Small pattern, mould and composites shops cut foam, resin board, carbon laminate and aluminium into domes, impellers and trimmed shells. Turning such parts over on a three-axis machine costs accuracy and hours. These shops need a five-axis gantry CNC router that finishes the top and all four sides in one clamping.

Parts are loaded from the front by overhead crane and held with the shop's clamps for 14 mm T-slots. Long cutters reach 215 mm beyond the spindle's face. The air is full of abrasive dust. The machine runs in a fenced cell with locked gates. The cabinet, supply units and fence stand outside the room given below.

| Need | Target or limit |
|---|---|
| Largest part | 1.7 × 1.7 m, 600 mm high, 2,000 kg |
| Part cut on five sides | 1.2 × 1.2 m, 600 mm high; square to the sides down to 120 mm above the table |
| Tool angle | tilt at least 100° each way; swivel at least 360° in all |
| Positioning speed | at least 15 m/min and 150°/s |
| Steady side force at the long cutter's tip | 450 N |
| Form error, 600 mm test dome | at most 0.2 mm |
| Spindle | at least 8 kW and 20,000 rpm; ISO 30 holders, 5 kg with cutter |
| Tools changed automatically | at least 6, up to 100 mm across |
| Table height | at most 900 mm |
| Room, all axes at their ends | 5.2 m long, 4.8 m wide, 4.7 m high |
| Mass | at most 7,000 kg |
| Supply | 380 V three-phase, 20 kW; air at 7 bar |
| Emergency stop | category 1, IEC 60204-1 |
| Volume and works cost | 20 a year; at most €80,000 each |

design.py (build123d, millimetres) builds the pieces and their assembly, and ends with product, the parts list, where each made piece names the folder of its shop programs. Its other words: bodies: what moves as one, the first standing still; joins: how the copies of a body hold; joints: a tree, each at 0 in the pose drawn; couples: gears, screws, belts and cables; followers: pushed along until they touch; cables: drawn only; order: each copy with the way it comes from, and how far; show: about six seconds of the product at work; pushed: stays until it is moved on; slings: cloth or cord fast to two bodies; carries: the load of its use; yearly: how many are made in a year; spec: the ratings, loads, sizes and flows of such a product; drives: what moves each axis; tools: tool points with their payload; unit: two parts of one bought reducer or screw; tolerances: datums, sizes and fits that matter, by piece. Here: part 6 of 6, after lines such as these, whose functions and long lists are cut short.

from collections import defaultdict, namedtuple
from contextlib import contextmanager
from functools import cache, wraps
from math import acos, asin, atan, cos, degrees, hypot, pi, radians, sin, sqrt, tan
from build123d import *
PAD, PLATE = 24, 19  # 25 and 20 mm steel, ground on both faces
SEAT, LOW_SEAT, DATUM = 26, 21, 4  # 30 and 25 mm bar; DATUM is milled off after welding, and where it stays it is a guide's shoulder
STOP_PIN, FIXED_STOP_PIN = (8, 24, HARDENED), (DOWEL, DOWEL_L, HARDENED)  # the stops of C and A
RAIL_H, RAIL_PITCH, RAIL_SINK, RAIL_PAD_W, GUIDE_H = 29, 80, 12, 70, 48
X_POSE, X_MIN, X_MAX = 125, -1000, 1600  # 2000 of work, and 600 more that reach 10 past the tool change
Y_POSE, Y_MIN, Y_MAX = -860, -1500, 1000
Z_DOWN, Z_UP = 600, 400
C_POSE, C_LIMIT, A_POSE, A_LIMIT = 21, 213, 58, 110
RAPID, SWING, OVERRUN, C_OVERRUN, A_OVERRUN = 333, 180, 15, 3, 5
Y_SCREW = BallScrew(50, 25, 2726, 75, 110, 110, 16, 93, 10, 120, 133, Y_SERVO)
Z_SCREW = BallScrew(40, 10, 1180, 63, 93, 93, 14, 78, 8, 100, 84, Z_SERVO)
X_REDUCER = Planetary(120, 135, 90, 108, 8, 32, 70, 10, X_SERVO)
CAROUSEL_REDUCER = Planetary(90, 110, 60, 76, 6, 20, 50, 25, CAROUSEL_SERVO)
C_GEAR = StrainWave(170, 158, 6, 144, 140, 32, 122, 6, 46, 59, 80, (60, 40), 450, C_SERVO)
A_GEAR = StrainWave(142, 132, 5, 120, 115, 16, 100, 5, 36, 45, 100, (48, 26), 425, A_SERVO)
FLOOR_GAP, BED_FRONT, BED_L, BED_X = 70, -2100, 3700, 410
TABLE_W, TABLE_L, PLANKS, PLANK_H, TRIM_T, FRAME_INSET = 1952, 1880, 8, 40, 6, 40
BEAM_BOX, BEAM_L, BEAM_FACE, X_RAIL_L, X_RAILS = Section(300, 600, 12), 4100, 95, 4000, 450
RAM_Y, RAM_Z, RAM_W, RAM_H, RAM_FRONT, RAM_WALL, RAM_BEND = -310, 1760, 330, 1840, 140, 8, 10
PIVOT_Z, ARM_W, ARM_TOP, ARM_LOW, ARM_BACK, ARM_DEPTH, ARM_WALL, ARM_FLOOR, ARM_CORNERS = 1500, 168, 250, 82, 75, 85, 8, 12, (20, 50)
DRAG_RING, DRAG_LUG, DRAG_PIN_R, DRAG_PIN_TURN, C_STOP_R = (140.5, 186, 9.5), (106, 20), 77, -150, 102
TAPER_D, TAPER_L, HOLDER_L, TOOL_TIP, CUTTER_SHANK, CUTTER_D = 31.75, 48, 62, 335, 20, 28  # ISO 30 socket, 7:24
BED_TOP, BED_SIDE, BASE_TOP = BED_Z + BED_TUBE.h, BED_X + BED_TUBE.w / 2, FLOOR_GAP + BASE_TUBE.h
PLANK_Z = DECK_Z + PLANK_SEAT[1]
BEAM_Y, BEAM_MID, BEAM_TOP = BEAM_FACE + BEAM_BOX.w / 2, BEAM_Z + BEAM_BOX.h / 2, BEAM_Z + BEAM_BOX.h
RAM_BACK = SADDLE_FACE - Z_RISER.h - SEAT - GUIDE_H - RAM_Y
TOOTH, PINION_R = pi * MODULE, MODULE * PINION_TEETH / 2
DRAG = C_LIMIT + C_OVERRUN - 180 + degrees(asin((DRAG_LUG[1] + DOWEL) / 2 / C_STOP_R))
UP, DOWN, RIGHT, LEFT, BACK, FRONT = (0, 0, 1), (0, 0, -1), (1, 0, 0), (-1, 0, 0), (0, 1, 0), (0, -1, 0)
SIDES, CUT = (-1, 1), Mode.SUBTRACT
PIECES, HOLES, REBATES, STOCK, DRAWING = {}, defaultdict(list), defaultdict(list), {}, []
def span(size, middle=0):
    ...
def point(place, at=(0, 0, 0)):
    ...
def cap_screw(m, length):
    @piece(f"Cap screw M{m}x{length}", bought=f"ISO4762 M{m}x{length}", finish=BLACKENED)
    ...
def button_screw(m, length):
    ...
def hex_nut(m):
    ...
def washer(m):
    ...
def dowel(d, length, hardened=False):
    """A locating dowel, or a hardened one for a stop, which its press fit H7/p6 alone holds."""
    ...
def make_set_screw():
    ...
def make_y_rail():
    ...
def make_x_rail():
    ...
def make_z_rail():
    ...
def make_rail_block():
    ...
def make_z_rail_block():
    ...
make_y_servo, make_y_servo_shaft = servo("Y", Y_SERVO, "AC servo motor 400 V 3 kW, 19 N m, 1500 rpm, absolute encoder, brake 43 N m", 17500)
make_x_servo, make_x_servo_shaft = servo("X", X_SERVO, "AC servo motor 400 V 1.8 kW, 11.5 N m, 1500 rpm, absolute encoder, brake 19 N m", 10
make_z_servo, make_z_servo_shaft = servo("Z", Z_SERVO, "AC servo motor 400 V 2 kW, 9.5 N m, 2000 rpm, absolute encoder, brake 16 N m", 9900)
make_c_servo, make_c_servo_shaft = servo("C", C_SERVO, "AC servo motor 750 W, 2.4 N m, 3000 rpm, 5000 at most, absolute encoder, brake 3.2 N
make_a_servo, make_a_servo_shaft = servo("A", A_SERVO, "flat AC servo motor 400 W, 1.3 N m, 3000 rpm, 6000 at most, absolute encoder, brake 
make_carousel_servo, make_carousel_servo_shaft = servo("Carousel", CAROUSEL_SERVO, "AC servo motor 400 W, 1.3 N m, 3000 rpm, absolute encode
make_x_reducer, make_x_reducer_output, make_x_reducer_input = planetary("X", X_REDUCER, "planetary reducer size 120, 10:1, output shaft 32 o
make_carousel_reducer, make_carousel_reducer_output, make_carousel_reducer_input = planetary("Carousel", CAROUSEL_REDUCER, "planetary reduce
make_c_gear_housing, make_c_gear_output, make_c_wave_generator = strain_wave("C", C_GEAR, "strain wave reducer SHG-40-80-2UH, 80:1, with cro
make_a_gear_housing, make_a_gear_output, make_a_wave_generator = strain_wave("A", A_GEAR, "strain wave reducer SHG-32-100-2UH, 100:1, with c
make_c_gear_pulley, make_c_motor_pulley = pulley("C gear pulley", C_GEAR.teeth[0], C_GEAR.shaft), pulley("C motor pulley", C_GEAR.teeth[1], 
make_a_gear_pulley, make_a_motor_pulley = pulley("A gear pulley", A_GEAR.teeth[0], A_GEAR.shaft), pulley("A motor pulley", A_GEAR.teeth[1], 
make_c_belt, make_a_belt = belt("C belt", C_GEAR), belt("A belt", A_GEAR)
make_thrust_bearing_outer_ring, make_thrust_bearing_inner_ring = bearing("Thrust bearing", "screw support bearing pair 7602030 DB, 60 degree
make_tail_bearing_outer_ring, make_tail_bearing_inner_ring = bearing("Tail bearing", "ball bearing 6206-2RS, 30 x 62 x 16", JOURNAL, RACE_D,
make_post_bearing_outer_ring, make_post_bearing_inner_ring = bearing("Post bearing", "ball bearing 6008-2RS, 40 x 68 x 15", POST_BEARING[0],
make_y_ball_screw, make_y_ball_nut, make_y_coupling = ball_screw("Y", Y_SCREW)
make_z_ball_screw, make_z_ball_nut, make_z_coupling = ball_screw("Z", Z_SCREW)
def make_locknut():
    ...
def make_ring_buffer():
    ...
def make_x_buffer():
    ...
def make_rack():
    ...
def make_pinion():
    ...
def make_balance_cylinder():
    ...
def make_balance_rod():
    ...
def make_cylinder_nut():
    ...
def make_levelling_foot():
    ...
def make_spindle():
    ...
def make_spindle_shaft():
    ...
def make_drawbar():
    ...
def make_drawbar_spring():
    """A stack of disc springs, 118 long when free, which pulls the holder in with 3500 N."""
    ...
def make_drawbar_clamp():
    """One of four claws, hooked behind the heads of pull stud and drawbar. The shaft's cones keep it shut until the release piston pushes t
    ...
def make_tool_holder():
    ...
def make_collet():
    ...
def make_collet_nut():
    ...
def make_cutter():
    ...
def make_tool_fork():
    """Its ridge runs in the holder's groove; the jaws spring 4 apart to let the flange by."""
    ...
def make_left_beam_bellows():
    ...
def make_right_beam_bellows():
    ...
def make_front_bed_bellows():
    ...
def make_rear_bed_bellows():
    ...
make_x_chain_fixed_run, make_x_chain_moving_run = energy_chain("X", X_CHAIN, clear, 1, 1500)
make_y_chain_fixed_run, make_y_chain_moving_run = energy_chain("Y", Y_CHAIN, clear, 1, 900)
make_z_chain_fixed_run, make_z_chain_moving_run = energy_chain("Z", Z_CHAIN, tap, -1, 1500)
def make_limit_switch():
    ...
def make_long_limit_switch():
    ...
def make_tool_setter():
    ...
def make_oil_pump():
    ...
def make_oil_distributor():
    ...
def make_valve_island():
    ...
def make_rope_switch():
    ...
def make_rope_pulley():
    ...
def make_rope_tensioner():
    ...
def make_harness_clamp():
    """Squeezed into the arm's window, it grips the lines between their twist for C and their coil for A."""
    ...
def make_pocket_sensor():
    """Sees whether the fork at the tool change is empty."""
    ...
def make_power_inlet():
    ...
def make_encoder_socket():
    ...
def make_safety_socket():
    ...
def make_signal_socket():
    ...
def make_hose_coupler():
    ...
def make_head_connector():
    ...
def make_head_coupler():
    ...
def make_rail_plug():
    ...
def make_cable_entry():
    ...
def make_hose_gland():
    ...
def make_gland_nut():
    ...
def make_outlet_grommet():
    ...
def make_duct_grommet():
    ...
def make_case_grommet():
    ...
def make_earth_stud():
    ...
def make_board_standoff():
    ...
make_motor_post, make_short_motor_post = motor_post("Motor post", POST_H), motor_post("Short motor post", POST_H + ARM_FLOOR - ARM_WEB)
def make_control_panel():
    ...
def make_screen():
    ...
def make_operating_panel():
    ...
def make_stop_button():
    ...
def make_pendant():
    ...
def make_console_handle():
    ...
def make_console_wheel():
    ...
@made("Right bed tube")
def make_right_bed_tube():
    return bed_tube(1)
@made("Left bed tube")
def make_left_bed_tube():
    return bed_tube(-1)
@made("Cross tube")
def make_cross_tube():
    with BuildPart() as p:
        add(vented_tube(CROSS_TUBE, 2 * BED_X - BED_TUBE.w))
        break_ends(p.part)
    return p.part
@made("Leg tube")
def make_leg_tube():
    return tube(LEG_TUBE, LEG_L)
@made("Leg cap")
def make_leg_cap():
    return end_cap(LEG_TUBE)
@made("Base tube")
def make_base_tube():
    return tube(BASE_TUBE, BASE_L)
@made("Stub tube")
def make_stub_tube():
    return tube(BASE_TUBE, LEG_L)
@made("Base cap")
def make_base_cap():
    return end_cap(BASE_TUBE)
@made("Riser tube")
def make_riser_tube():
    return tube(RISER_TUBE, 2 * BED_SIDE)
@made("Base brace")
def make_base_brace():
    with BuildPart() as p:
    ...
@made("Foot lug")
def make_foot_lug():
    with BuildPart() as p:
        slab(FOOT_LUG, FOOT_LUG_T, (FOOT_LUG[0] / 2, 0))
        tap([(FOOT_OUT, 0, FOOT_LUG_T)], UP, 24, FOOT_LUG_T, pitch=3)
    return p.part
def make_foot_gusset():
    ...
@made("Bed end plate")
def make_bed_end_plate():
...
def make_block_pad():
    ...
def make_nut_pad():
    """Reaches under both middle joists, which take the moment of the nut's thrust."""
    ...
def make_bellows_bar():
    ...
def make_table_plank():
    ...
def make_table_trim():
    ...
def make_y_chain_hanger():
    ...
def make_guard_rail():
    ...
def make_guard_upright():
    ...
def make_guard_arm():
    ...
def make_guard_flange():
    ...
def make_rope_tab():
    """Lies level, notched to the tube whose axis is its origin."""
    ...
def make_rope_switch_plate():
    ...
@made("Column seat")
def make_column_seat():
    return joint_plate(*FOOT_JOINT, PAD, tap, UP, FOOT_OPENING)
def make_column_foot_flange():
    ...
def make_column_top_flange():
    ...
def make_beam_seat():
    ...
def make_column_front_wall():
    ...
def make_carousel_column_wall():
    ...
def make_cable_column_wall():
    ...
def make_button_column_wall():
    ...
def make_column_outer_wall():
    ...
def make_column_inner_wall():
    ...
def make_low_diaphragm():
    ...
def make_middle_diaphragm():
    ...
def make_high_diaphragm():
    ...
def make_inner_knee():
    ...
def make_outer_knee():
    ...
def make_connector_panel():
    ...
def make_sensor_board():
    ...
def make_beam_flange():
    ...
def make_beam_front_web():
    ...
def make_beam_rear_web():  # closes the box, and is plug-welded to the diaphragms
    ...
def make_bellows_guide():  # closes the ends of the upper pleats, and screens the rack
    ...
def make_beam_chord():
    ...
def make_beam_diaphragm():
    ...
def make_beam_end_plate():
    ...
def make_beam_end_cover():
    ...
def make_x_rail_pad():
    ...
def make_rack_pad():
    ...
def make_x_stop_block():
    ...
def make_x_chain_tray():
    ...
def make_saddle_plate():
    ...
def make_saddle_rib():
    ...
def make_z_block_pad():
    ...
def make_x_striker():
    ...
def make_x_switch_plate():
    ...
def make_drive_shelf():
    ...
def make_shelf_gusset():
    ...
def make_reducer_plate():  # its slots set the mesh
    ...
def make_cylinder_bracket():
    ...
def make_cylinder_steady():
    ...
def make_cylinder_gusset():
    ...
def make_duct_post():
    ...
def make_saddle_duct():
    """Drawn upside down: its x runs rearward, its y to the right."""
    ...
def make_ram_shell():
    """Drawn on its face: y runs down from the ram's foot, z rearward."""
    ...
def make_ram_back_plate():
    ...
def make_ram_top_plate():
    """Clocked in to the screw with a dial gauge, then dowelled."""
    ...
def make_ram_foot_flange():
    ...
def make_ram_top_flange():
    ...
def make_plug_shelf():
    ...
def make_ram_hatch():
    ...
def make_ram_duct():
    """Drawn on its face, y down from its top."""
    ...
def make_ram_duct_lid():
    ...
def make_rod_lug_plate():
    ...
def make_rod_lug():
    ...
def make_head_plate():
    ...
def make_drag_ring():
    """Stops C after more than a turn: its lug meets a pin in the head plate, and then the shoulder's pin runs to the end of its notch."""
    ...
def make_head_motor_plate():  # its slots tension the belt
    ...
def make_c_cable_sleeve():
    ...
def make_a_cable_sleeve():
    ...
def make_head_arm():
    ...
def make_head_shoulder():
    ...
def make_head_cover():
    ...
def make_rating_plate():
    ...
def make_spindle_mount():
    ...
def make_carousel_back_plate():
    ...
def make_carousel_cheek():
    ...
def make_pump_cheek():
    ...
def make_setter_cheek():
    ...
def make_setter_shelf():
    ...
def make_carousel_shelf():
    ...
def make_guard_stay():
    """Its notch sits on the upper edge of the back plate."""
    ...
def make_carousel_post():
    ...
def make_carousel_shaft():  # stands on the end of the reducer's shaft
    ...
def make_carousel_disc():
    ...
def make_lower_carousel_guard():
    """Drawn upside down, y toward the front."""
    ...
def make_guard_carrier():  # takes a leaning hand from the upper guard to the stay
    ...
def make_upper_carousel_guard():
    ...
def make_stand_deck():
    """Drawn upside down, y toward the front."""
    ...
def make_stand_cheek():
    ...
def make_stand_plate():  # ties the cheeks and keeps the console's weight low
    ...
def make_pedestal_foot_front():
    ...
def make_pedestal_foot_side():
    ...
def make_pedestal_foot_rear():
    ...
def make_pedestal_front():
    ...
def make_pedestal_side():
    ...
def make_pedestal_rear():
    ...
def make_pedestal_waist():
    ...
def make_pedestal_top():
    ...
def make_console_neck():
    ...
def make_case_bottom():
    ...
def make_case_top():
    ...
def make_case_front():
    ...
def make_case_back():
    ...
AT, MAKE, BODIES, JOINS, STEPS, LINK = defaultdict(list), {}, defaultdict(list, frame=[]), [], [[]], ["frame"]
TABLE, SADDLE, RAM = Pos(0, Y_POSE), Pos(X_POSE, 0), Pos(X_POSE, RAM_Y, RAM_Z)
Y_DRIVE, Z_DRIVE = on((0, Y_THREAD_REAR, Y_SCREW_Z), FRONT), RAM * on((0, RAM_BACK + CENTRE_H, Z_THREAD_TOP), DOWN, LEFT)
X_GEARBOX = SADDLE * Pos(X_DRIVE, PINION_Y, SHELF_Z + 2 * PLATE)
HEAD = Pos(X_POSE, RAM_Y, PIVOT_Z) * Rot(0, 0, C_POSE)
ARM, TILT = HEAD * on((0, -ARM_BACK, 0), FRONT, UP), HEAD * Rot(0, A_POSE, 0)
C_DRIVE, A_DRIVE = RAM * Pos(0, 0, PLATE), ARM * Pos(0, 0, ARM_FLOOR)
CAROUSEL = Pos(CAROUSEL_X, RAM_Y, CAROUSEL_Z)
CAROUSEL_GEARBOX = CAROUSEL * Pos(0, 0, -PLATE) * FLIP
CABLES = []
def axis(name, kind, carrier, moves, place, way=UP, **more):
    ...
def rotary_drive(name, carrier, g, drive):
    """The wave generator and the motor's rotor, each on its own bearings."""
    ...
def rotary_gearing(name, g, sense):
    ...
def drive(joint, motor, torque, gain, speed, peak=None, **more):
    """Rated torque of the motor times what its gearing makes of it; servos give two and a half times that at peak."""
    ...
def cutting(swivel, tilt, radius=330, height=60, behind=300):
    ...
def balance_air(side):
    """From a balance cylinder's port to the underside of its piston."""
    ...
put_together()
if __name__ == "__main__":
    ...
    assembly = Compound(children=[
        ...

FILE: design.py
        *[at * make_foot_gusset() for at in AT["Foot gusset"]],  # Foot gusset
        *[at * make_levelling_foot() for at in AT["Levelling foot"]],  # Levelling foot
        *[at * make_y_rail() for at in AT["Y rail"]],  # Y rail
        *[at * make_y_ball_screw() for at in AT["Y ball screw"]],  # Y ball screw
        *[at * make_y_ball_nut() for at in AT["Y ball nut"]],  # Y ball nut
        *[at * make_y_nut_housing() for at in AT["Y nut housing"]],  # Y nut housing
        *[at * make_ring_buffer() for at in AT["Ring buffer"]],  # Ring buffer
        *[at * make_bearing_housing() for at in AT["Bearing housing"]],  # Bearing housing
        *[at * make_thrust_bearing_outer_ring() for at in AT["Thrust bearing outer ring"]],  # Thrust bearing outer ring
        *[at * make_thrust_bearing_inner_ring() for at in AT["Thrust bearing inner ring"]],  # Thrust bearing inner ring
        *[at * make_bearing_cap() for at in AT["Bearing cap"]],  # Bearing cap
        *[at * make_bearing_spacer() for at in AT["Bearing spacer"]],  # Bearing spacer
        *[at * make_locknut() for at in AT["Locknut"]],  # Locknut
        *[at * make_tail_bearing_outer_ring() for at in AT["Tail bearing outer ring"]],  # Tail bearing outer ring
        *[at * make_tail_bearing_inner_ring() for at in AT["Tail bearing inner ring"]],  # Tail bearing inner ring
        *[at * make_tail_spacer() for at in AT["Tail spacer"]],  # Tail spacer
        *[at * make_y_coupling() for at in AT["Y coupling"]],  # Y coupling
        *[at * make_y_servo() for at in AT["Y servo"]],  # Y servo
        *[at * make_y_servo_shaft() for at in AT["Y servo shaft"]],  # Y servo shaft
        *[at * make_y_coupling_hood() for at in AT["Y coupling hood"]],  # Y coupling hood
        *[at * make_limit_switch() for at in AT["Limit switch"]],  # Limit switch
        *[at * make_rail_block() for at in AT["Rail block"]],  # Rail block
        *[at * make_bed_skirt() for at in AT["Bed skirt"]],  # Bed skirt
        *[at * make_lower_frame_end() for at in AT["Lower frame end"]],  # Lower frame end
        *[at * make_lower_frame_side() for at in AT["Lower frame side"]],  # Lower frame side
        *[at * make_master_block_pad() for at in AT["Master block pad"]],  # Master block pad
        *[at * make_table_runner() for at in AT["Table runner"]],  # Table runner
        *[at * make_block_pad() for at in AT["Block pad"]],  # Block pad
        *[at * make_nut_pad() for at in AT["Nut pad"]],  # Nut pad
        *[at * make_bellows_bar() for at in AT["Bellows bar"]],  # Bellows bar
        *[at * make_table_joist() for at in AT["Table joist"]],  # Table joist
        *[at * make_plank_seat() for at in AT["Plank seat"]],  # Plank seat
        *[at * make_table_side_bar() for at in AT["Table side bar"]],  # Table side bar
        *[at * make_table_bumper() for at in AT["Table bumper"]],  # Table bumper
        *[at * make_y_chain_hanger() for at in AT["Y chain hanger"]],  # Y chain hanger
        *[at * make_oil_distributor() for at in AT["Oil distributor"]],  # Oil distributor
        *[at * make_y_nut_shim() for at in AT["Y nut shim"]],  # Y nut shim
        *[at * make_table_plank() for at in AT["Table plank"]],  # Table plank
        *[at * make_table_trim() for at in AT["Table trim"]],  # Table trim
        *[at * make_column_foot_flange() for at in AT["Column foot flange"]],  # Column foot flange
        *[at * make_column_inner_wall() for at in AT["Column inner wall"]],  # Column inner wall
        *[at * make_button_column_wall() for at in AT["Button column wall"]],  # Button column wall
        *[at * make_column_front_wall() for at in AT["Column front wall"]],  # Column front wall
        *[at * make_low_diaphragm() for at in AT["Low diaphragm"]],  # Low diaphragm
        *[at * make_middle_diaphragm() for at in AT["Middle diaphragm"]],  # Middle diaphragm
        *[at * make_high_diaphragm() for at in AT["High diaphragm"]],  # High diaphragm
        *[at * make_column_outer_wall() for at in AT["Column outer wall"]],  # Column outer wall
        *[at * make_column_top_flange() for at in AT["Column top flange"]],  # Column top flange
        *[at * make_inner_knee() for at in AT["Inner knee"]],  # Inner knee
        *[at * make_outer_knee() for at in AT["Outer knee"]],  # Outer knee
        *[at * make_carousel_column_wall() for at in AT["Carousel column wall"]],  # Carousel column wall
        *[at * make_cable_column_wall() for at in AT["Cable column wall"]],  # Cable column wall
        *[at * make_beam_flange() for at in AT["Beam flange"]],  # Beam flange
        *[at * make_beam_front_web() for at in AT["Beam front web"]],  # Beam front web
        *[at * make_beam_diaphragm() for at in AT["Beam diaphragm"]],  # Beam diaphragm
        *[at * make_beam_rear_web() for at in AT["Beam rear web"]],  # Beam rear web
        *[at * make_beam_end_plate() for at in AT["Beam end plate"]],  # Beam end plate
        *[at * make_beam_seat() for at in AT["Beam seat"]],  # Beam seat
        *[at * make_beam_chord() for at in AT["Beam chord"]],  # Beam chord
        *[at * make_x_rail_pad() for at in AT["X rail pad"]],  # X rail pad
        *[at * make_rack_pad() for at in AT["Rack pad"]],  # Rack pad
        *[at * make_bellows_guide() for at in AT["Bellows guide"]],  # Bellows guide
        *[at * make_x_stop_block() for at in AT["X stop block"]],  # X stop block
        *[at * make_x_chain_tray() for at in AT["X chain tray"]],  # X chain tray
        *[at * make_x_buffer() for at in AT["X buffer"]],  # X buffer
        *[at * make_rack() for at in AT["Rack"]],  # Rack
        *[at * make_x_rail() for at in AT["X rail"]],  # X rail
        *[at * make_saddle_plate() for at in AT["Saddle plate"]],  # Saddle plate
        *[at * make_saddle_rib() for at in AT["Saddle rib"]],  # Saddle rib
        *[at * make_z_block_pad() for at in AT["Z block pad"]],  # Z block pad
        *[at * make_cylinder_bracket() for at in AT["Cylinder bracket"]],  # Cylinder bracket
        *[at * make_cylinder_gusset() for at in AT["Cylinder gusset"]],  # Cylinder gusset
        *[at * make_cylinder_steady() for at in AT["Cylinder steady"]],  # Cylinder steady
        *[at * make_duct_post() for at in AT["Duct post"]],  # Duct post
        *[at * make_x_striker() for at in AT["X striker"]],  # X striker
        *[at * make_x_switch_plate() for at in AT["X switch plate"]],  # X switch plate
        *[at * make_drive_shelf() for at in AT["Drive shelf"]],  # Drive shelf
        *[at * make_shelf_gusset() for at in AT["Shelf gusset"]],  # Shelf gusset
        *[at * make_z_rail_block() for at in AT["Z rail block"]],  # Z rail block
        *[at * make_ram_foot_flange() for at in AT["Ram foot flange"]],  # Ram foot flange
        *[at * make_ram_back_plate() for at in AT["Ram back plate"]],  # Ram back plate
        *[at * make_ram_shell() for at in AT["Ram shell"]],  # Ram shell
        *[at * make_plug_shelf() for at in AT["Plug shelf"]],  # Plug shelf
        *[at * make_ram_top_flange() for at in AT["Ram top flange"]],  # Ram top flange
        *[at * make_ram_top_plate() for at in AT["Ram top plate"]],  # Ram top plate
        *[at * make_ram_duct() for at in AT["Ram duct"]],  # Ram duct
        *[at * make_ram_duct_lid() for at in AT["Ram duct lid"]],  # Ram duct lid
        *[at * make_head_connector() for at in AT["Head connector"]],  # Head connector
        *[at * make_head_coupler() for at in AT["Head coupler"]],  # Head coupler
        *[at * make_z_rail() for at in AT["Z rail"]],  # Z rail
        *[at * make_z_ball_screw() for at in AT["Z ball screw"]],  # Z ball screw
        *[at * make_z_ball_nut() for at in AT["Z ball nut"]],  # Z ball nut
        *[at * make_z_nut_housing() for at in AT["Z nut housing"]],  # Z nut housing
        *[at * make_z_coupling() for at in AT["Z coupling"]],  # Z coupling
        *[at * make_z_servo() for at in AT["Z servo"]],  # Z servo
        *[at * make_z_servo_shaft() for at in AT["Z servo shaft"]],  # Z servo shaft
        *[at * make_z_coupling_hood() for at in AT["Z coupling hood"]],  # Z coupling hood
        *[at * make_z_nut_shim() for at in AT["Z nut shim"]],  # Z nut shim
        *[at * make_long_limit_switch() for at in AT["Long limit switch"]],  # Long limit switch
        *[at * make_balance_cylinder() for at in AT["Balance cylinder"]],  # Balance cylinder
        *[at * make_balance_rod() for at in AT["Balance rod"]],  # Balance rod
        *[at * make_cylinder_nut() for at in AT["Cylinder nut"]],  # Cylinder nut
        *[at * make_rod_lug_plate() for at in AT["Rod lug plate"]],  # Rod lug plate
        *[at * make_rod_lug() for at in AT["Rod lug"]],  # Rod lug
        *[at * make_reducer_plate() for at in AT["Reducer plate"]],  # Reducer plate
        *[at * make_x_reducer() for at in AT["X reducer"]],  # X reducer
        *[at * make_x_reducer_output() for at in AT["X reducer output"]],  # X reducer output
        *[at * make_x_reducer_input() for at in AT["X reducer input"]],  # X reducer input
        *[at * make_pinion() for at in AT["Pinion"]],  # Pinion
        *[at * make_x_servo() for at in AT["X servo"]],  # X servo
        *[at * make_x_servo_shaft() for at in AT["X servo shaft"]],  # X servo shaft
        *[at * make_head_plate() for at in AT["Head plate"]],  # Head plate
        *[at * make_c_gear_housing() for at in AT["C gear housing"]],  # C gear housing
        *[at * make_c_gear_output() for at in AT["C gear output"]],  # C gear output
        *[at * make_c_wave_generator() for at in AT["C wave generator"]],  # C wave generator
        *[at * make_c_gear_pulley() for at in AT["C gear pulley"]],  # C gear pulley
        *[at * make_motor_post() for at in AT["Motor post"]],  # Motor post
        *[at * make_head_motor_plate() for at in AT["Head motor plate"]],  # Head motor plate
        *[at * make_c_servo() for at in AT["C servo"]],  # C servo
        *[at * make_c_servo_shaft() for at in AT["C servo shaft"]],  # C servo shaft
        *[at * make_c_motor_pulley() for at in AT["C motor pulley"]],  # C motor pulley
        *[at * make_c_belt() for at in AT["C belt"]],  # C belt
        *[at * make_drag_ring() for at in AT["Drag ring"]],  # Drag ring
        *[at * make_c_cable_sleeve() for at in AT["C cable sleeve"]],  # C cable sleeve
        *[at * make_head_shoulder() for at in AT["Head shoulder"]],  # Head shoulder
        *[at * make_head_arm() for at in AT["Head arm"]],  # Head arm
        *[at * make_harness_clamp() for at in AT["Harness clamp"]],  # Harness clamp
        *[at * make_a_gear_housing() for at in AT["A gear housing"]],  # A gear housing
        *[at * make_a_gear_output() for at in AT["A gear output"]],  # A gear output
        *[at * make_a_wave_generator() for at in AT["A wave generator"]],  # A wave generator
        *[at * make_a_gear_pulley() for at in AT["A gear pulley"]],  # A gear pulley
        *[at * make_short_motor_post() for at in AT["Short motor post"]],  # Short motor post
        *[at * make_a_servo() for at in AT["A servo"]],  # A servo
        *[at * make_a_servo_shaft() for at in AT["A servo shaft"]],  # A servo shaft
        *[at * make_a_motor_pulley() for at in AT["A motor pulley"]],  # A motor pulley
        *[at * make_a_belt() for at in AT["A belt"]],  # A belt
        *[at * make_head_cover() for at in AT["Head cover"]],  # Head cover
        *[at * make_rating_plate() for at in AT["Rating plate"]],  # Rating plate
        *[at * make_a_cable_sleeve() for at in AT["A cable sleeve"]],  # A cable sleeve
        *[at * make_spindle_mount() for at in AT["Spindle mount"]],  # Spindle mount
        *[at * make_spindle() for at in AT["Spindle"]],  # Spindle
        *[at * make_spindle_shaft() for at in AT["Spindle shaft"]],  # Spindle shaft
        *[at * make_drawbar_spring() for at in AT["Drawbar spring"]],  # Drawbar spring
        *[at * make_drawbar() for at in AT["Drawbar"]],  # Drawbar
        *[at * make_drawbar_clamp() for at in AT["Drawbar clamp"]],  # Drawbar clamp
        *[at * make_tool_holder() for at in AT["Tool holder"]],  # Tool holder
        *[at * make_collet() for at in AT["Collet"]],  # Collet
        *[at * make_collet_nut() for at in AT["Collet nut"]],  # Collet nut
        *[at * make_cutter() for at in AT["Cutter"]],  # Cutter
        *[at * make_carousel_back_plate() for at in AT["Carousel back plate"]],  # Carousel back plate
        *[at * make_carousel_cheek() for at in AT["Carousel cheek"]],  # Carousel cheek
        *[at * make_pump_cheek() for at in AT["Pump cheek"]],  # Pump cheek
        *[at * make_carousel_shelf() for at in AT["Carousel shelf"]],  # Carousel shelf
        *[at * make_guard_stay() for at in AT["Guard stay"]],  # Guard stay
        *[at * make_setter_cheek() for at in AT["Setter cheek"]],  # Setter cheek
        *[at * make_setter_shelf() for at in AT["Setter shelf"]],  # Setter shelf
        *[at * make_tool_setter() for at in AT["Tool setter"]],  # Tool setter
        *[at * make_valve_island() for at in AT["Valve island"]],  # Valve island
        *[at * make_oil_pump() for at in AT["Oil pump"]],  # Oil pump
        *[at * make_carousel_reducer() for at in AT["Carousel reducer"]],  # Carousel reducer
        *[at * make_carousel_reducer_output() for at in AT["Carousel reducer output"]],  # Carousel reducer output
        *[at * make_carousel_reducer_input() for at in AT["Carousel reducer input"]],  # Carousel reducer input
        *[at * make_carousel_servo() for at in AT["Carousel servo"]],  # Carousel servo
        *[at * make_carousel_servo_shaft() for at in AT["Carousel servo shaft"]],  # Carousel servo shaft
        *[at * make_carousel_shaft() for at in AT["Carousel shaft"]],  # Carousel shaft
        *[at * make_carousel_post() for at in AT["Carousel post"]],  # Carousel post
        *[at * make_post_bearing_outer_ring() for at in AT["Post bearing outer ring"]],  # Post bearing outer ring
        *[at * make_post_bearing_inner_ring() for at in AT["Post bearing inner ring"]],  # Post bearing inner ring
        *[at * make_lower_carousel_guard() for at in AT["Lower carousel guard"]],  # Lower carousel guard
        *[at * make_carousel_disc() for at in AT["Carousel disc"]],  # Carousel disc
        *[at * make_tool_fork() for at in AT["Tool fork"]],  # Tool fork
        *[at * make_guard_carrier() for at in AT["Guard carrier"]],  # Guard carrier
        *[at * make_upper_carousel_guard() for at in AT["Upper carousel guard"]],  # Upper carousel guard
        *[at * make_pocket_sensor() for at in AT["Pocket sensor"]],  # Pocket sensor
        *[at * make_connector_panel() for at in AT["Connector panel"]],  # Connector panel
        *[at * make_board_standoff() for at in AT["Board standoff"]],  # Board standoff
        *[at * make_sensor_board() for at in AT["Sensor board"]],  # Sensor board
        *[at * make_power_inlet() for at in AT["Power inlet"]],  # Power inlet
        *[at * make_encoder_socket() for at in AT["Encoder socket"]],  # Encoder socket
        *[at * make_safety_socket() for at in AT["Safety socket"]],  # Safety socket
        *[at * make_signal_socket() for at in AT["Signal socket"]],  # Signal socket
        *[at * make_hose_coupler() for at in AT["Hose coupler"]],  # Hose coupler
        *[at * make_cable_entry() for at in AT["Cable entry"]],  # Cable entry
        *[at * make_hose_gland() for at in AT["Hose gland"]],  # Hose gland
        *[at * make_gland_nut() for at in AT["Gland nut"]],  # Gland nut
        *[at * make_earth_stud() for at in AT["Earth stud"]],  # Earth stud
        *[at * make_outlet_grommet() for at in AT["Outlet grommet"]],  # Outlet grommet
        *[at * make_duct_grommet() for at in AT["Duct grommet"]],  # Duct grommet
        *[at * make_saddle_duct() for at in AT["Saddle duct"]],  # Saddle duct
        *[at * make_beam_end_cover() for at in AT["Beam end cover"]],  # Beam end cover
        *[at * make_ram_hatch() for at in AT["Ram hatch"]],  # Ram hatch
        *[at * make_bed_end_cover() for at in AT["Bed end cover"]],  # Bed end cover
        *[at * make_guard_rail() for at in AT["Guard rail"]],  # Guard rail
        *[at * make_guard_upright() for at in AT["Guard upright"]],  # Guard upright
        *[at * make_guard_arm() for at in AT["Guard arm"]],  # Guard arm
        *[at * make_guard_flange() for at in AT["Guard flange"]],  # Guard flange
        *[at * make_rope_tab() for at in AT["Rope tab"]],  # Rope tab
        *[at * make_rope_tensioner() for at in AT["Rope tensioner"]],  # Rope tensioner
        *[at * make_rope_pulley() for at in AT["Rope pulley"]],  # Rope pulley
        *[at * make_rail_plug() for at in AT["Rail plug"]],  # Rail plug
        *[at * make_rope_switch_plate() for at in AT["Rope switch plate"]],  # Rope switch plate
        *[at * make_rope_switch() for at in AT["Rope switch"]],  # Rope switch
        *[at * make_stand_cheek() for at in AT["Stand cheek"]],  # Stand cheek
        *[at * make_stand_plate() for at in AT["Stand plate"]],  # Stand plate
        *[at * make_stand_deck() for at in AT["Stand deck"]],  # Stand deck
        *[at * make_pedestal_foot_side() for at in AT["Pedestal foot side"]],  # Pedestal foot side
        *[at * make_pedestal_foot_front() for at in AT["Pedestal foot front"]],  # Pedestal foot front
        *[at * make_pedestal_foot_rear() for at in AT["Pedestal foot rear"]],  # Pedestal foot rear
        *[at * make_pedestal_waist() for at in AT["Pedestal waist"]],  # Pedestal waist
        *[at * make_pedestal_side() for at in AT["Pedestal side"]],  # Pedestal side
        *[at * make_pedestal_front() for at in AT["Pedestal front"]],  # Pedestal front
        *[at * make_pedestal_rear() for at in AT["Pedestal rear"]],  # Pedestal rear
        *[at * make_pedestal_top() for at in AT["Pedestal top"]],  # Pedestal top
        *[at * make_console_neck() for at in AT["Console neck"]],  # Console neck
        *[at * make_case_bottom() for at in AT["Case bottom"]],  # Case bottom
        *[at * make_case_top() for at in AT["Case top"]],  # Case top
        *[at * make_case_front() for at in AT["Case front"]],  # Case front
        *[at * make_case_back() for at in AT["Case back"]],  # Case back
        *[at * make_console_wheel() for at in AT["Console wheel"]],  # Console wheel
        *[at * make_case_grommet() for at in AT["Case grommet"]],  # Case grommet
        *[at * make_console_handle() for at in AT["Console handle"]],  # Console handle
        *[at * make_control_panel() for at in AT["Control panel"]],  # Control panel
        *[at * make_screen() for at in AT["Screen"]],  # Screen
        *[at * make_operating_panel() for at in AT["Operating panel"]],  # Operating panel
        *[at * make_pendant() for at in AT["Pendant"]],  # Pendant
        *[at * make_stop_button() for at in AT["Stop button"]],  # Stop button
        *[at * button_screw(4, 10)() for at in AT["Button screw M4x10 with nylon patch"]],  # Button screw M4x10 with nylon patch
        *[at * button_screw(4, 12)() for at in AT["Button screw M4x12 with nylon patch"]],  # Button screw M4x12 with nylon patch
        *[at * button_screw(5, 10)() for at in AT["Button screw M5x10 with thread lock"]],  # Button screw M5x10 with thread lock
        *[at * button_screw(5, 16)() for at in AT["Button screw M5x16 with thread lock"]],  # Button screw M5x16 with thread lock
        *[at * button_screw(5, 20)() for at in AT["Button screw M5x20 with thread lock"]],  # Button screw M5x20 with thread lock
        *[at * button_screw(5, 25)() for at in AT["Button screw M5x25 with thread lock"]],  # Button screw M5x25 with thread lock
        *[at * cap_screw(3, 6)() for at in AT["Cap screw M3x6"]],  # Cap screw M3x6
        *[at * cap_screw(5, 16)() for at in AT["Cap screw M5x16"]],  # Cap screw M5x16
        *[at * cap_screw(5, 30)() for at in AT["Cap screw M5x30"]],  # Cap screw M5x30
        *[at * cap_screw(6, 16)() for at in AT["Cap screw M6x16"]],  # Cap screw M6x16
        *[at * cap_screw(6, 20)() for at in AT["Cap screw M6x20"]],  # Cap screw M6x20
        *[at * cap_screw(6, 25)() for at in AT["Cap screw M6x25"]],  # Cap screw M6x25
        *[at * cap_screw(6, 30)() for at in AT["Cap screw M6x30"]],  # Cap screw M6x30
        *[at * cap_screw(6, 55)() for at in AT["Cap screw M6x55"]],  # Cap screw M6x55
        *[at * cap_screw(8, 16)() for at in AT["Cap screw M8x16"]],  # Cap screw M8x16
        *[at * cap_screw(8, 20)() for at in AT["Cap screw M8x20"]],  # Cap screw M8x20
        *[at * cap_screw(8, 25)() for at in AT["Cap screw M8x25"]],  # Cap screw M8x25
        *[at * cap_screw(8, 30)() for at in AT["Cap screw M8x30"]],  # Cap screw M8x30
        *[at * cap_screw(10, 25)() for at in AT["Cap screw M10x25"]],  # Cap screw M10x25
        *[at * cap_screw(10, 30)() for at in AT["Cap screw M10x30"]],  # Cap screw M10x30
        *[at * cap_screw(10, 35)() for at in AT["Cap screw M10x35"]],  # Cap screw M10x35

        *[at * cap_screw(10, 60)() for at in AT["Cap screw M10x60"]],  # Cap screw M10x60
        *[at * cap_screw(12, 30)() for at in AT["Cap screw M12x30"]],  # Cap screw M12x30
        *[at * cap_screw(12, 35)() for at in AT["Cap screw M12x35"]],  # Cap screw M12x35
        *[at * cap_screw(12, 45)() for at in AT["Cap screw M12x45"]],  # Cap screw M12x45
        *[at * cap_screw(12, 60)() for at in AT["Cap screw M12x60"]],  # Cap screw M12x60
        *[at * cap_screw(20, 45)() for at in AT["Cap screw M20x45"]],  # Cap screw M20x45
        *[at * dowel(6, 20)() for at in AT["Dowel 6x20"]],  # Dowel 6x20
        *[at * dowel(*STOP_PIN)() for at in AT["Hardened dowel 8x24"]],  # Hardened dowel 8x24
        *[at * dowel(*FIXED_STOP_PIN)() for at in AT["Hardened dowel 12x40"]],  # Hardened dowel 12x40
        *[at * dowel(12, 40)() for at in AT["Dowel 12x40"]],  # Dowel 12x40
        *[at * hex_nut(5)() for at in AT["Nut M5"]],  # Nut M5
        *[at * hex_nut(6)() for at in AT["Nut M6"]],  # Nut M6
        *[at * hex_nut(16)() for at in AT["Nut M16"]],  # Nut M16
        *[at * hex_nut(24)() for at in AT["Nut M24"]],  # Nut M24
        *[at * make_set_screw() for at in AT["Set screw M6x8 with thread lock"]],  # Set screw M6x8 with thread lock
        *[at * washer(6)() for at in AT["Washer M6"]],  # Washer M6
        *[at * washer(10)() for at in AT["Washer M10"]],  # Washer M10
        *[at * make_y_chain_fixed_run() for at in AT["Y chain fixed run"]],  # Y chain fixed run
        *[at * make_y_chain_moving_run() for at in AT["Y chain moving run"]],  # Y chain moving run
        *[at * make_x_chain_fixed_run() for at in AT["X chain fixed run"]],  # X chain fixed run
        *[at * make_x_chain_moving_run() for at in AT["X chain moving run"]],  # X chain moving run
        *[at * make_z_chain_fixed_run() for at in AT["Z chain fixed run"]],  # Z chain fixed run
        *[at * make_z_chain_moving_run() for at in AT["Z chain moving run"]],  # Z chain moving run
        *[at * make_front_bed_bellows() for at in AT["Front bed bellows"]],  # Front bed bellows
        *[at * make_rear_bed_bellows() for at in AT["Rear bed bellows"]],  # Rear bed bellows
        *[at * make_left_beam_bellows() for at in AT["Left beam bellows"]],  # Left beam bellows
        *[at * make_right_beam_bellows() for at in AT["Right beam bellows"]],  # Right beam bellows
    ])

product = {
    "name": "Five-axis gantry CNC router with fixed bridge and moving table",
    "yearly": 20,
    "pieces": PIECES,
    "bodies": BODIES,
    "joins": JOINS,
    "joints": [
        axis("Y", "slide", "frame", "table", TABLE * Pos(BED_X, 0, BED_TOP + SEAT + RAIL_H / 2), BACK, range=[Y_MIN - Y_POSE, Y_MAX - Y_POSE]),
        axis("X", "slide", "frame", "saddle", SADDLE * Pos(0, BEAM_FACE - PAD - RAIL_H / 2, BEAM_MID), RIGHT, range=[X_MIN - X_POSE, X_MAX - X_POSE]),
        axis("Z", "slide", "saddle", "ram", RAM * Pos(0, RAM_BACK, BEAM_MID - RAM_Z), range=[-Z_DOWN, Z_UP]),
        axis("C", "hinge", "ram", "head", C_DRIVE, range=[-C_LIMIT - C_POSE, C_LIMIT - C_POSE]),
        axis("A", "hinge", "head", "spindle", A_DRIVE, DOWN, range=[-A_LIMIT - A_POSE, A_LIMIT - A_POSE]),
        axis("C stop", "hinge", "head", "drag ring", HEAD * Pos(0, 0, ARM_TOP + DRAG_RING[2] / 2), range=span(2 * round(DRAG))),
        axis("spindle", "hinge", "spindle", "tool", TILT, DOWN),
        axis("carousel", "hinge", "frame", "carousel", CAROUSEL),
        axis("Y screw", "hinge", "frame", "Y screw", Y_DRIVE),
        axis("Z screw", "hinge", "ram", "Z screw", Z_DRIVE, DOWN),
        axis("X pinion", "hinge", "saddle", "X pinion", X_GEARBOX, DOWN),
        axis("X rotor", "hinge", "saddle", "X rotor", X_GEARBOX * Pos(0, 0, X_REDUCER.length), DOWN),
        *rotary_drive("C", "ram", C_GEAR, C_DRIVE),
        *rotary_drive("A", "head", A_GEAR, A_DRIVE),
        axis("carousel rotor", "hinge", "frame", "carousel rotor", CAROUSEL_GEARBOX * Pos(0, 0, CAROUSEL_REDUCER.length), DOWN),
    ],
    "followers": [{"joint": "C stop", "between": ["Drag ring-1", *[pin for pin, holder, _ in JOINS if holder == "Head plate-1"][:1]], "pushed": True}],
    # Rack and pinion are an open mesh, set in the reducer plate's slots. The balance cylinders, 990 N each at 6 bar, are not counted in Z's rating.
    "couples": [
        {"follows": "Y screw", "drive": "Y", "ratio": 360 / Y_SCREW.lead, "between": ["Y ball screw-1", "Y ball nut-1"], "unit": True},
        {"follows": "Z screw", "drive": "Z", "ratio": 360 / Z_SCREW.lead, "between": ["Z ball screw-1", "Z ball nut-1"], "unit": True},
        {"follows": "X pinion", "drive": "X", "ratio": degrees(1 / PINION_R), "between": ["Pinion-1", "Rack-1"]},
        {"follows": "X rotor", "drive": "X pinion", "ratio": X_REDUCER.ratio, "between": ["X reducer input-1", "X reducer output-1"], "unit": True},
        *rotary_gearing("C", C_GEAR, 1),
        *rotary_gearing("A", A_GEAR, -1),
        {"follows": "carousel rotor", "drive": "carousel", "ratio": CAROUSEL_REDUCER.ratio, "between": ["Carousel reducer input-1", "Carousel reducer output-1"], "unit": True},
    ],
    # C and A cut at up to their motors' rated 3000 rpm, 150 and 97 degrees a second; above that, in positioning, their torque falls with the speed.
    "drives": [
        drive("Y", "Y", 19, 0.9 * 2000 * pi / Y_SCREW.lead, RAPID, brake=True),
        drive("X", "X", 11.5, 0.9 * 1000 * X_REDUCER.ratio / PINION_R, RAPID, peak=6000, brake=True),  # the reducer's limit
        drive("Z", "Z", 9.5, 0.9 * 2000 * pi / Z_SCREW.lead, RAPID, brake=True),
        drive("C", "C", 2.4, 0.75 * C_GEAR.ratio * C_GEAR.teeth[0] / C_GEAR.teeth[1], SWING, brake=True),
        drive("A", "A", 1.3, 0.75 * A_GEAR.ratio * A_GEAR.teeth[0] / A_GEAR.teeth[1], SWING, peak=433, brake=True),  # the reducer's limit
        drive("carousel", "Carousel", 1.3, 0.9 * CAROUSEL_REDUCER.ratio, SWING / 2),
        {"joint": "spindle", "by": ["Spindle-1", "Spindle shaft-1"], "rated": 7.2, "peak": 8.6, "speed": 24000 * 6},
    ],
    "tools": [{"on": "Cutter-1", "at": point(TILT, (0, 0, -TOOL_TIP)), "payload_kg": 5}, {"on": "Table plank-5", "at": (PLANK_W / 2, Y_POSE, PLANK_Z + PLANK_H), "payload_kg": 2000}],
    # Each slide meets its limit switch 3 past its range, and can brake from rapid before its rubber buffer: 33 past on Y, 15 on X, 19 on Z.
    "slings": [["Left beam bellows-1", "frame", "saddle"], ["Right beam bellows-1", "frame", "saddle"], ["Front bed bellows-1", "frame", "table"], ["Rear bed bellows-1", "frame", "table"]],
    # The cabinet stands by itself and is left out: its lines end on the right column, with a power inlet and an encoder socket for each motor,
    # a socket for the stop circuit, and one for the 25 cores of sensors, valves and console.
    # Rails: 380 to 400 V 40 A from the mains switch feeds the inverter and the X, Y and Z drives, and 230 V 10 A from a transformer the three small
    # drives; 24 V 10 A from a switched supply feeds brakes, sensors, valves, pump and console; each drive gives its encoder 5 V 0.3 A.
    # Each rail has its breaker in the cabinet, and each sensor board a 1.1 A fuse. Earth comes to a stud on the panel by 10 mm2, and goes on from stud to stud:
    # column, saddle and ram by 6 mm2, head and spindle by 4 mm2. Each motor has its earth core besides. The console has 24 V only.
    #   load                       driver or input                     rated / peak    cable
    #   spindle                    inverter 11 kW                      20 / 24 A       12 mm, 4 x 4 mm2; encoder, tool and heat sensors 6 mm
    #   Y servo, brake 1.3 A       drive 3 kW and its brake relay      12 / 30 A       11 mm, 4 x 2.5 + 2 x 0.5 mm2; encoder 6 mm
    #   X servo, brake 0.9 A       drive 2 kW and its brake relay      8 / 20 A        10 mm, 4 x 1.5 + 2 x 0.5 mm2; encoder 6 mm
    #   Z servo, brake 0.9 A       drive 2 kW and its brake relay      7 / 18 A        10 mm, 4 x 1.5 + 2 x 0.5 mm2; encoder 6 mm
    #   C servo, brake 0.4 A       drive 750 W and its brake relay     4.4 / 11 A      7 mm, 4 x 0.75 + 2 x 0.34 mm2; encoder 6 mm
    #   A servo, brake 0.3 A       drive 400 W and its brake relay     2.6 / 7 A       7 mm, 4 x 0.75 + 2 x 0.34 mm2; encoder 6 mm
    #   carousel servo             drive 400 W                         2.6 / 7 A       7 mm, 4 x 0.75 mm2; encoder 6 mm
    #   X and Z limit switches     inputs 1-4, by the saddle's board   10 mA each      4 mm each, then a trunk of 7 mm
    #   Y switches, tool setter    inputs 5-7, by the column's board   10 mA each      4 mm each, then a trunk of 7 mm
    #   oil pump with its timer    column's board; level on input 8    0.3 A           5 mm
    #   valves, pressure switch    outputs 1-3, input 9                0.25 A          6 mm; air 9 bar to the drawbar, 6 to the cylinders, 1.5 always to the spindle's seal
    #   pocket sensor              input 10, by the valve island       20 mA           4 mm
    #   console and pendant        controller's bus                    1.5 A           12 mm, in the 32 mm conduit
    #   4 stop buttons, rope       safety relay, two channels          50 mA           12 mm and 6 mm
    #   gates of the fence         second safety relay, guard locking  0.5 A           to terminals in the cabinet
    # The stop is of category 1 (IEC 60204-1): the safety relay has the drives brake at peak current into their resistors, the loaded table in 20 mm.
    # After 0.3 s it lets all five brakes fall in and takes the drives' torque off; after 5 s, with the spindle braked, it opens the contactor.
    # Without power the brakes fall in at once, and stop the loaded table in 50 mm.
    # The machine is open, and its table passes close by rails and columns: it runs only with the fence's gates locked. Coolant, 2 l/min at 3 bar, comes from a
    # chiller beside the cabinet, and all air from a booster with a tank there, which lifts it from 7 to 9 bar. Hoses, oil lines and the trip rope are listed among the cables
    "cables": CABLES,
    "order": STEPS[0],
    "show": [
        {"move": {**cutting(C_POSE, A_POSE), "spindle": 720, "carousel": 45}, "seconds": 1.2},
        *({"move": {**cutting(swivel, tilt), "spindle": 720 * (k + 2)}, "seconds": 0.6, "steady": True}
          for k, (swivel, tilt) in enumerate([(-15, 70), (-55, 75), (-95, 75), (-135, 65), (-175, 55), (-205, 35), (-205, 18)])),
        {"move": {"X": 0, "Y": 0, "Z": 0, "C": 0, "A": 0, "carousel": 0}, "seconds": 1.6},
    ],
    "carries": [{"on": [f"Table plank-{k + 1}" for k in range(PLANKS)], "newtons": 19620}],
    # The dowel holes are reamed through both pieces once these are aligned; the programs ream each piece alone
    "tolerances": {"together": [["Head shoulder", "Head arm"], ["Column seat", "Column foot flange"], ["Column top flange", "Beam seat"],
                                ["Head plate", "Ram foot flange"], ["Ram top plate", "Ram top flange"], ["Y motor plate", "Y motor seat"]]},
    "spec": {"grams": 6000000, "volts": 380, "watts": 20000,
             "flows": [balance_air(side) for side in SIDES]},
}
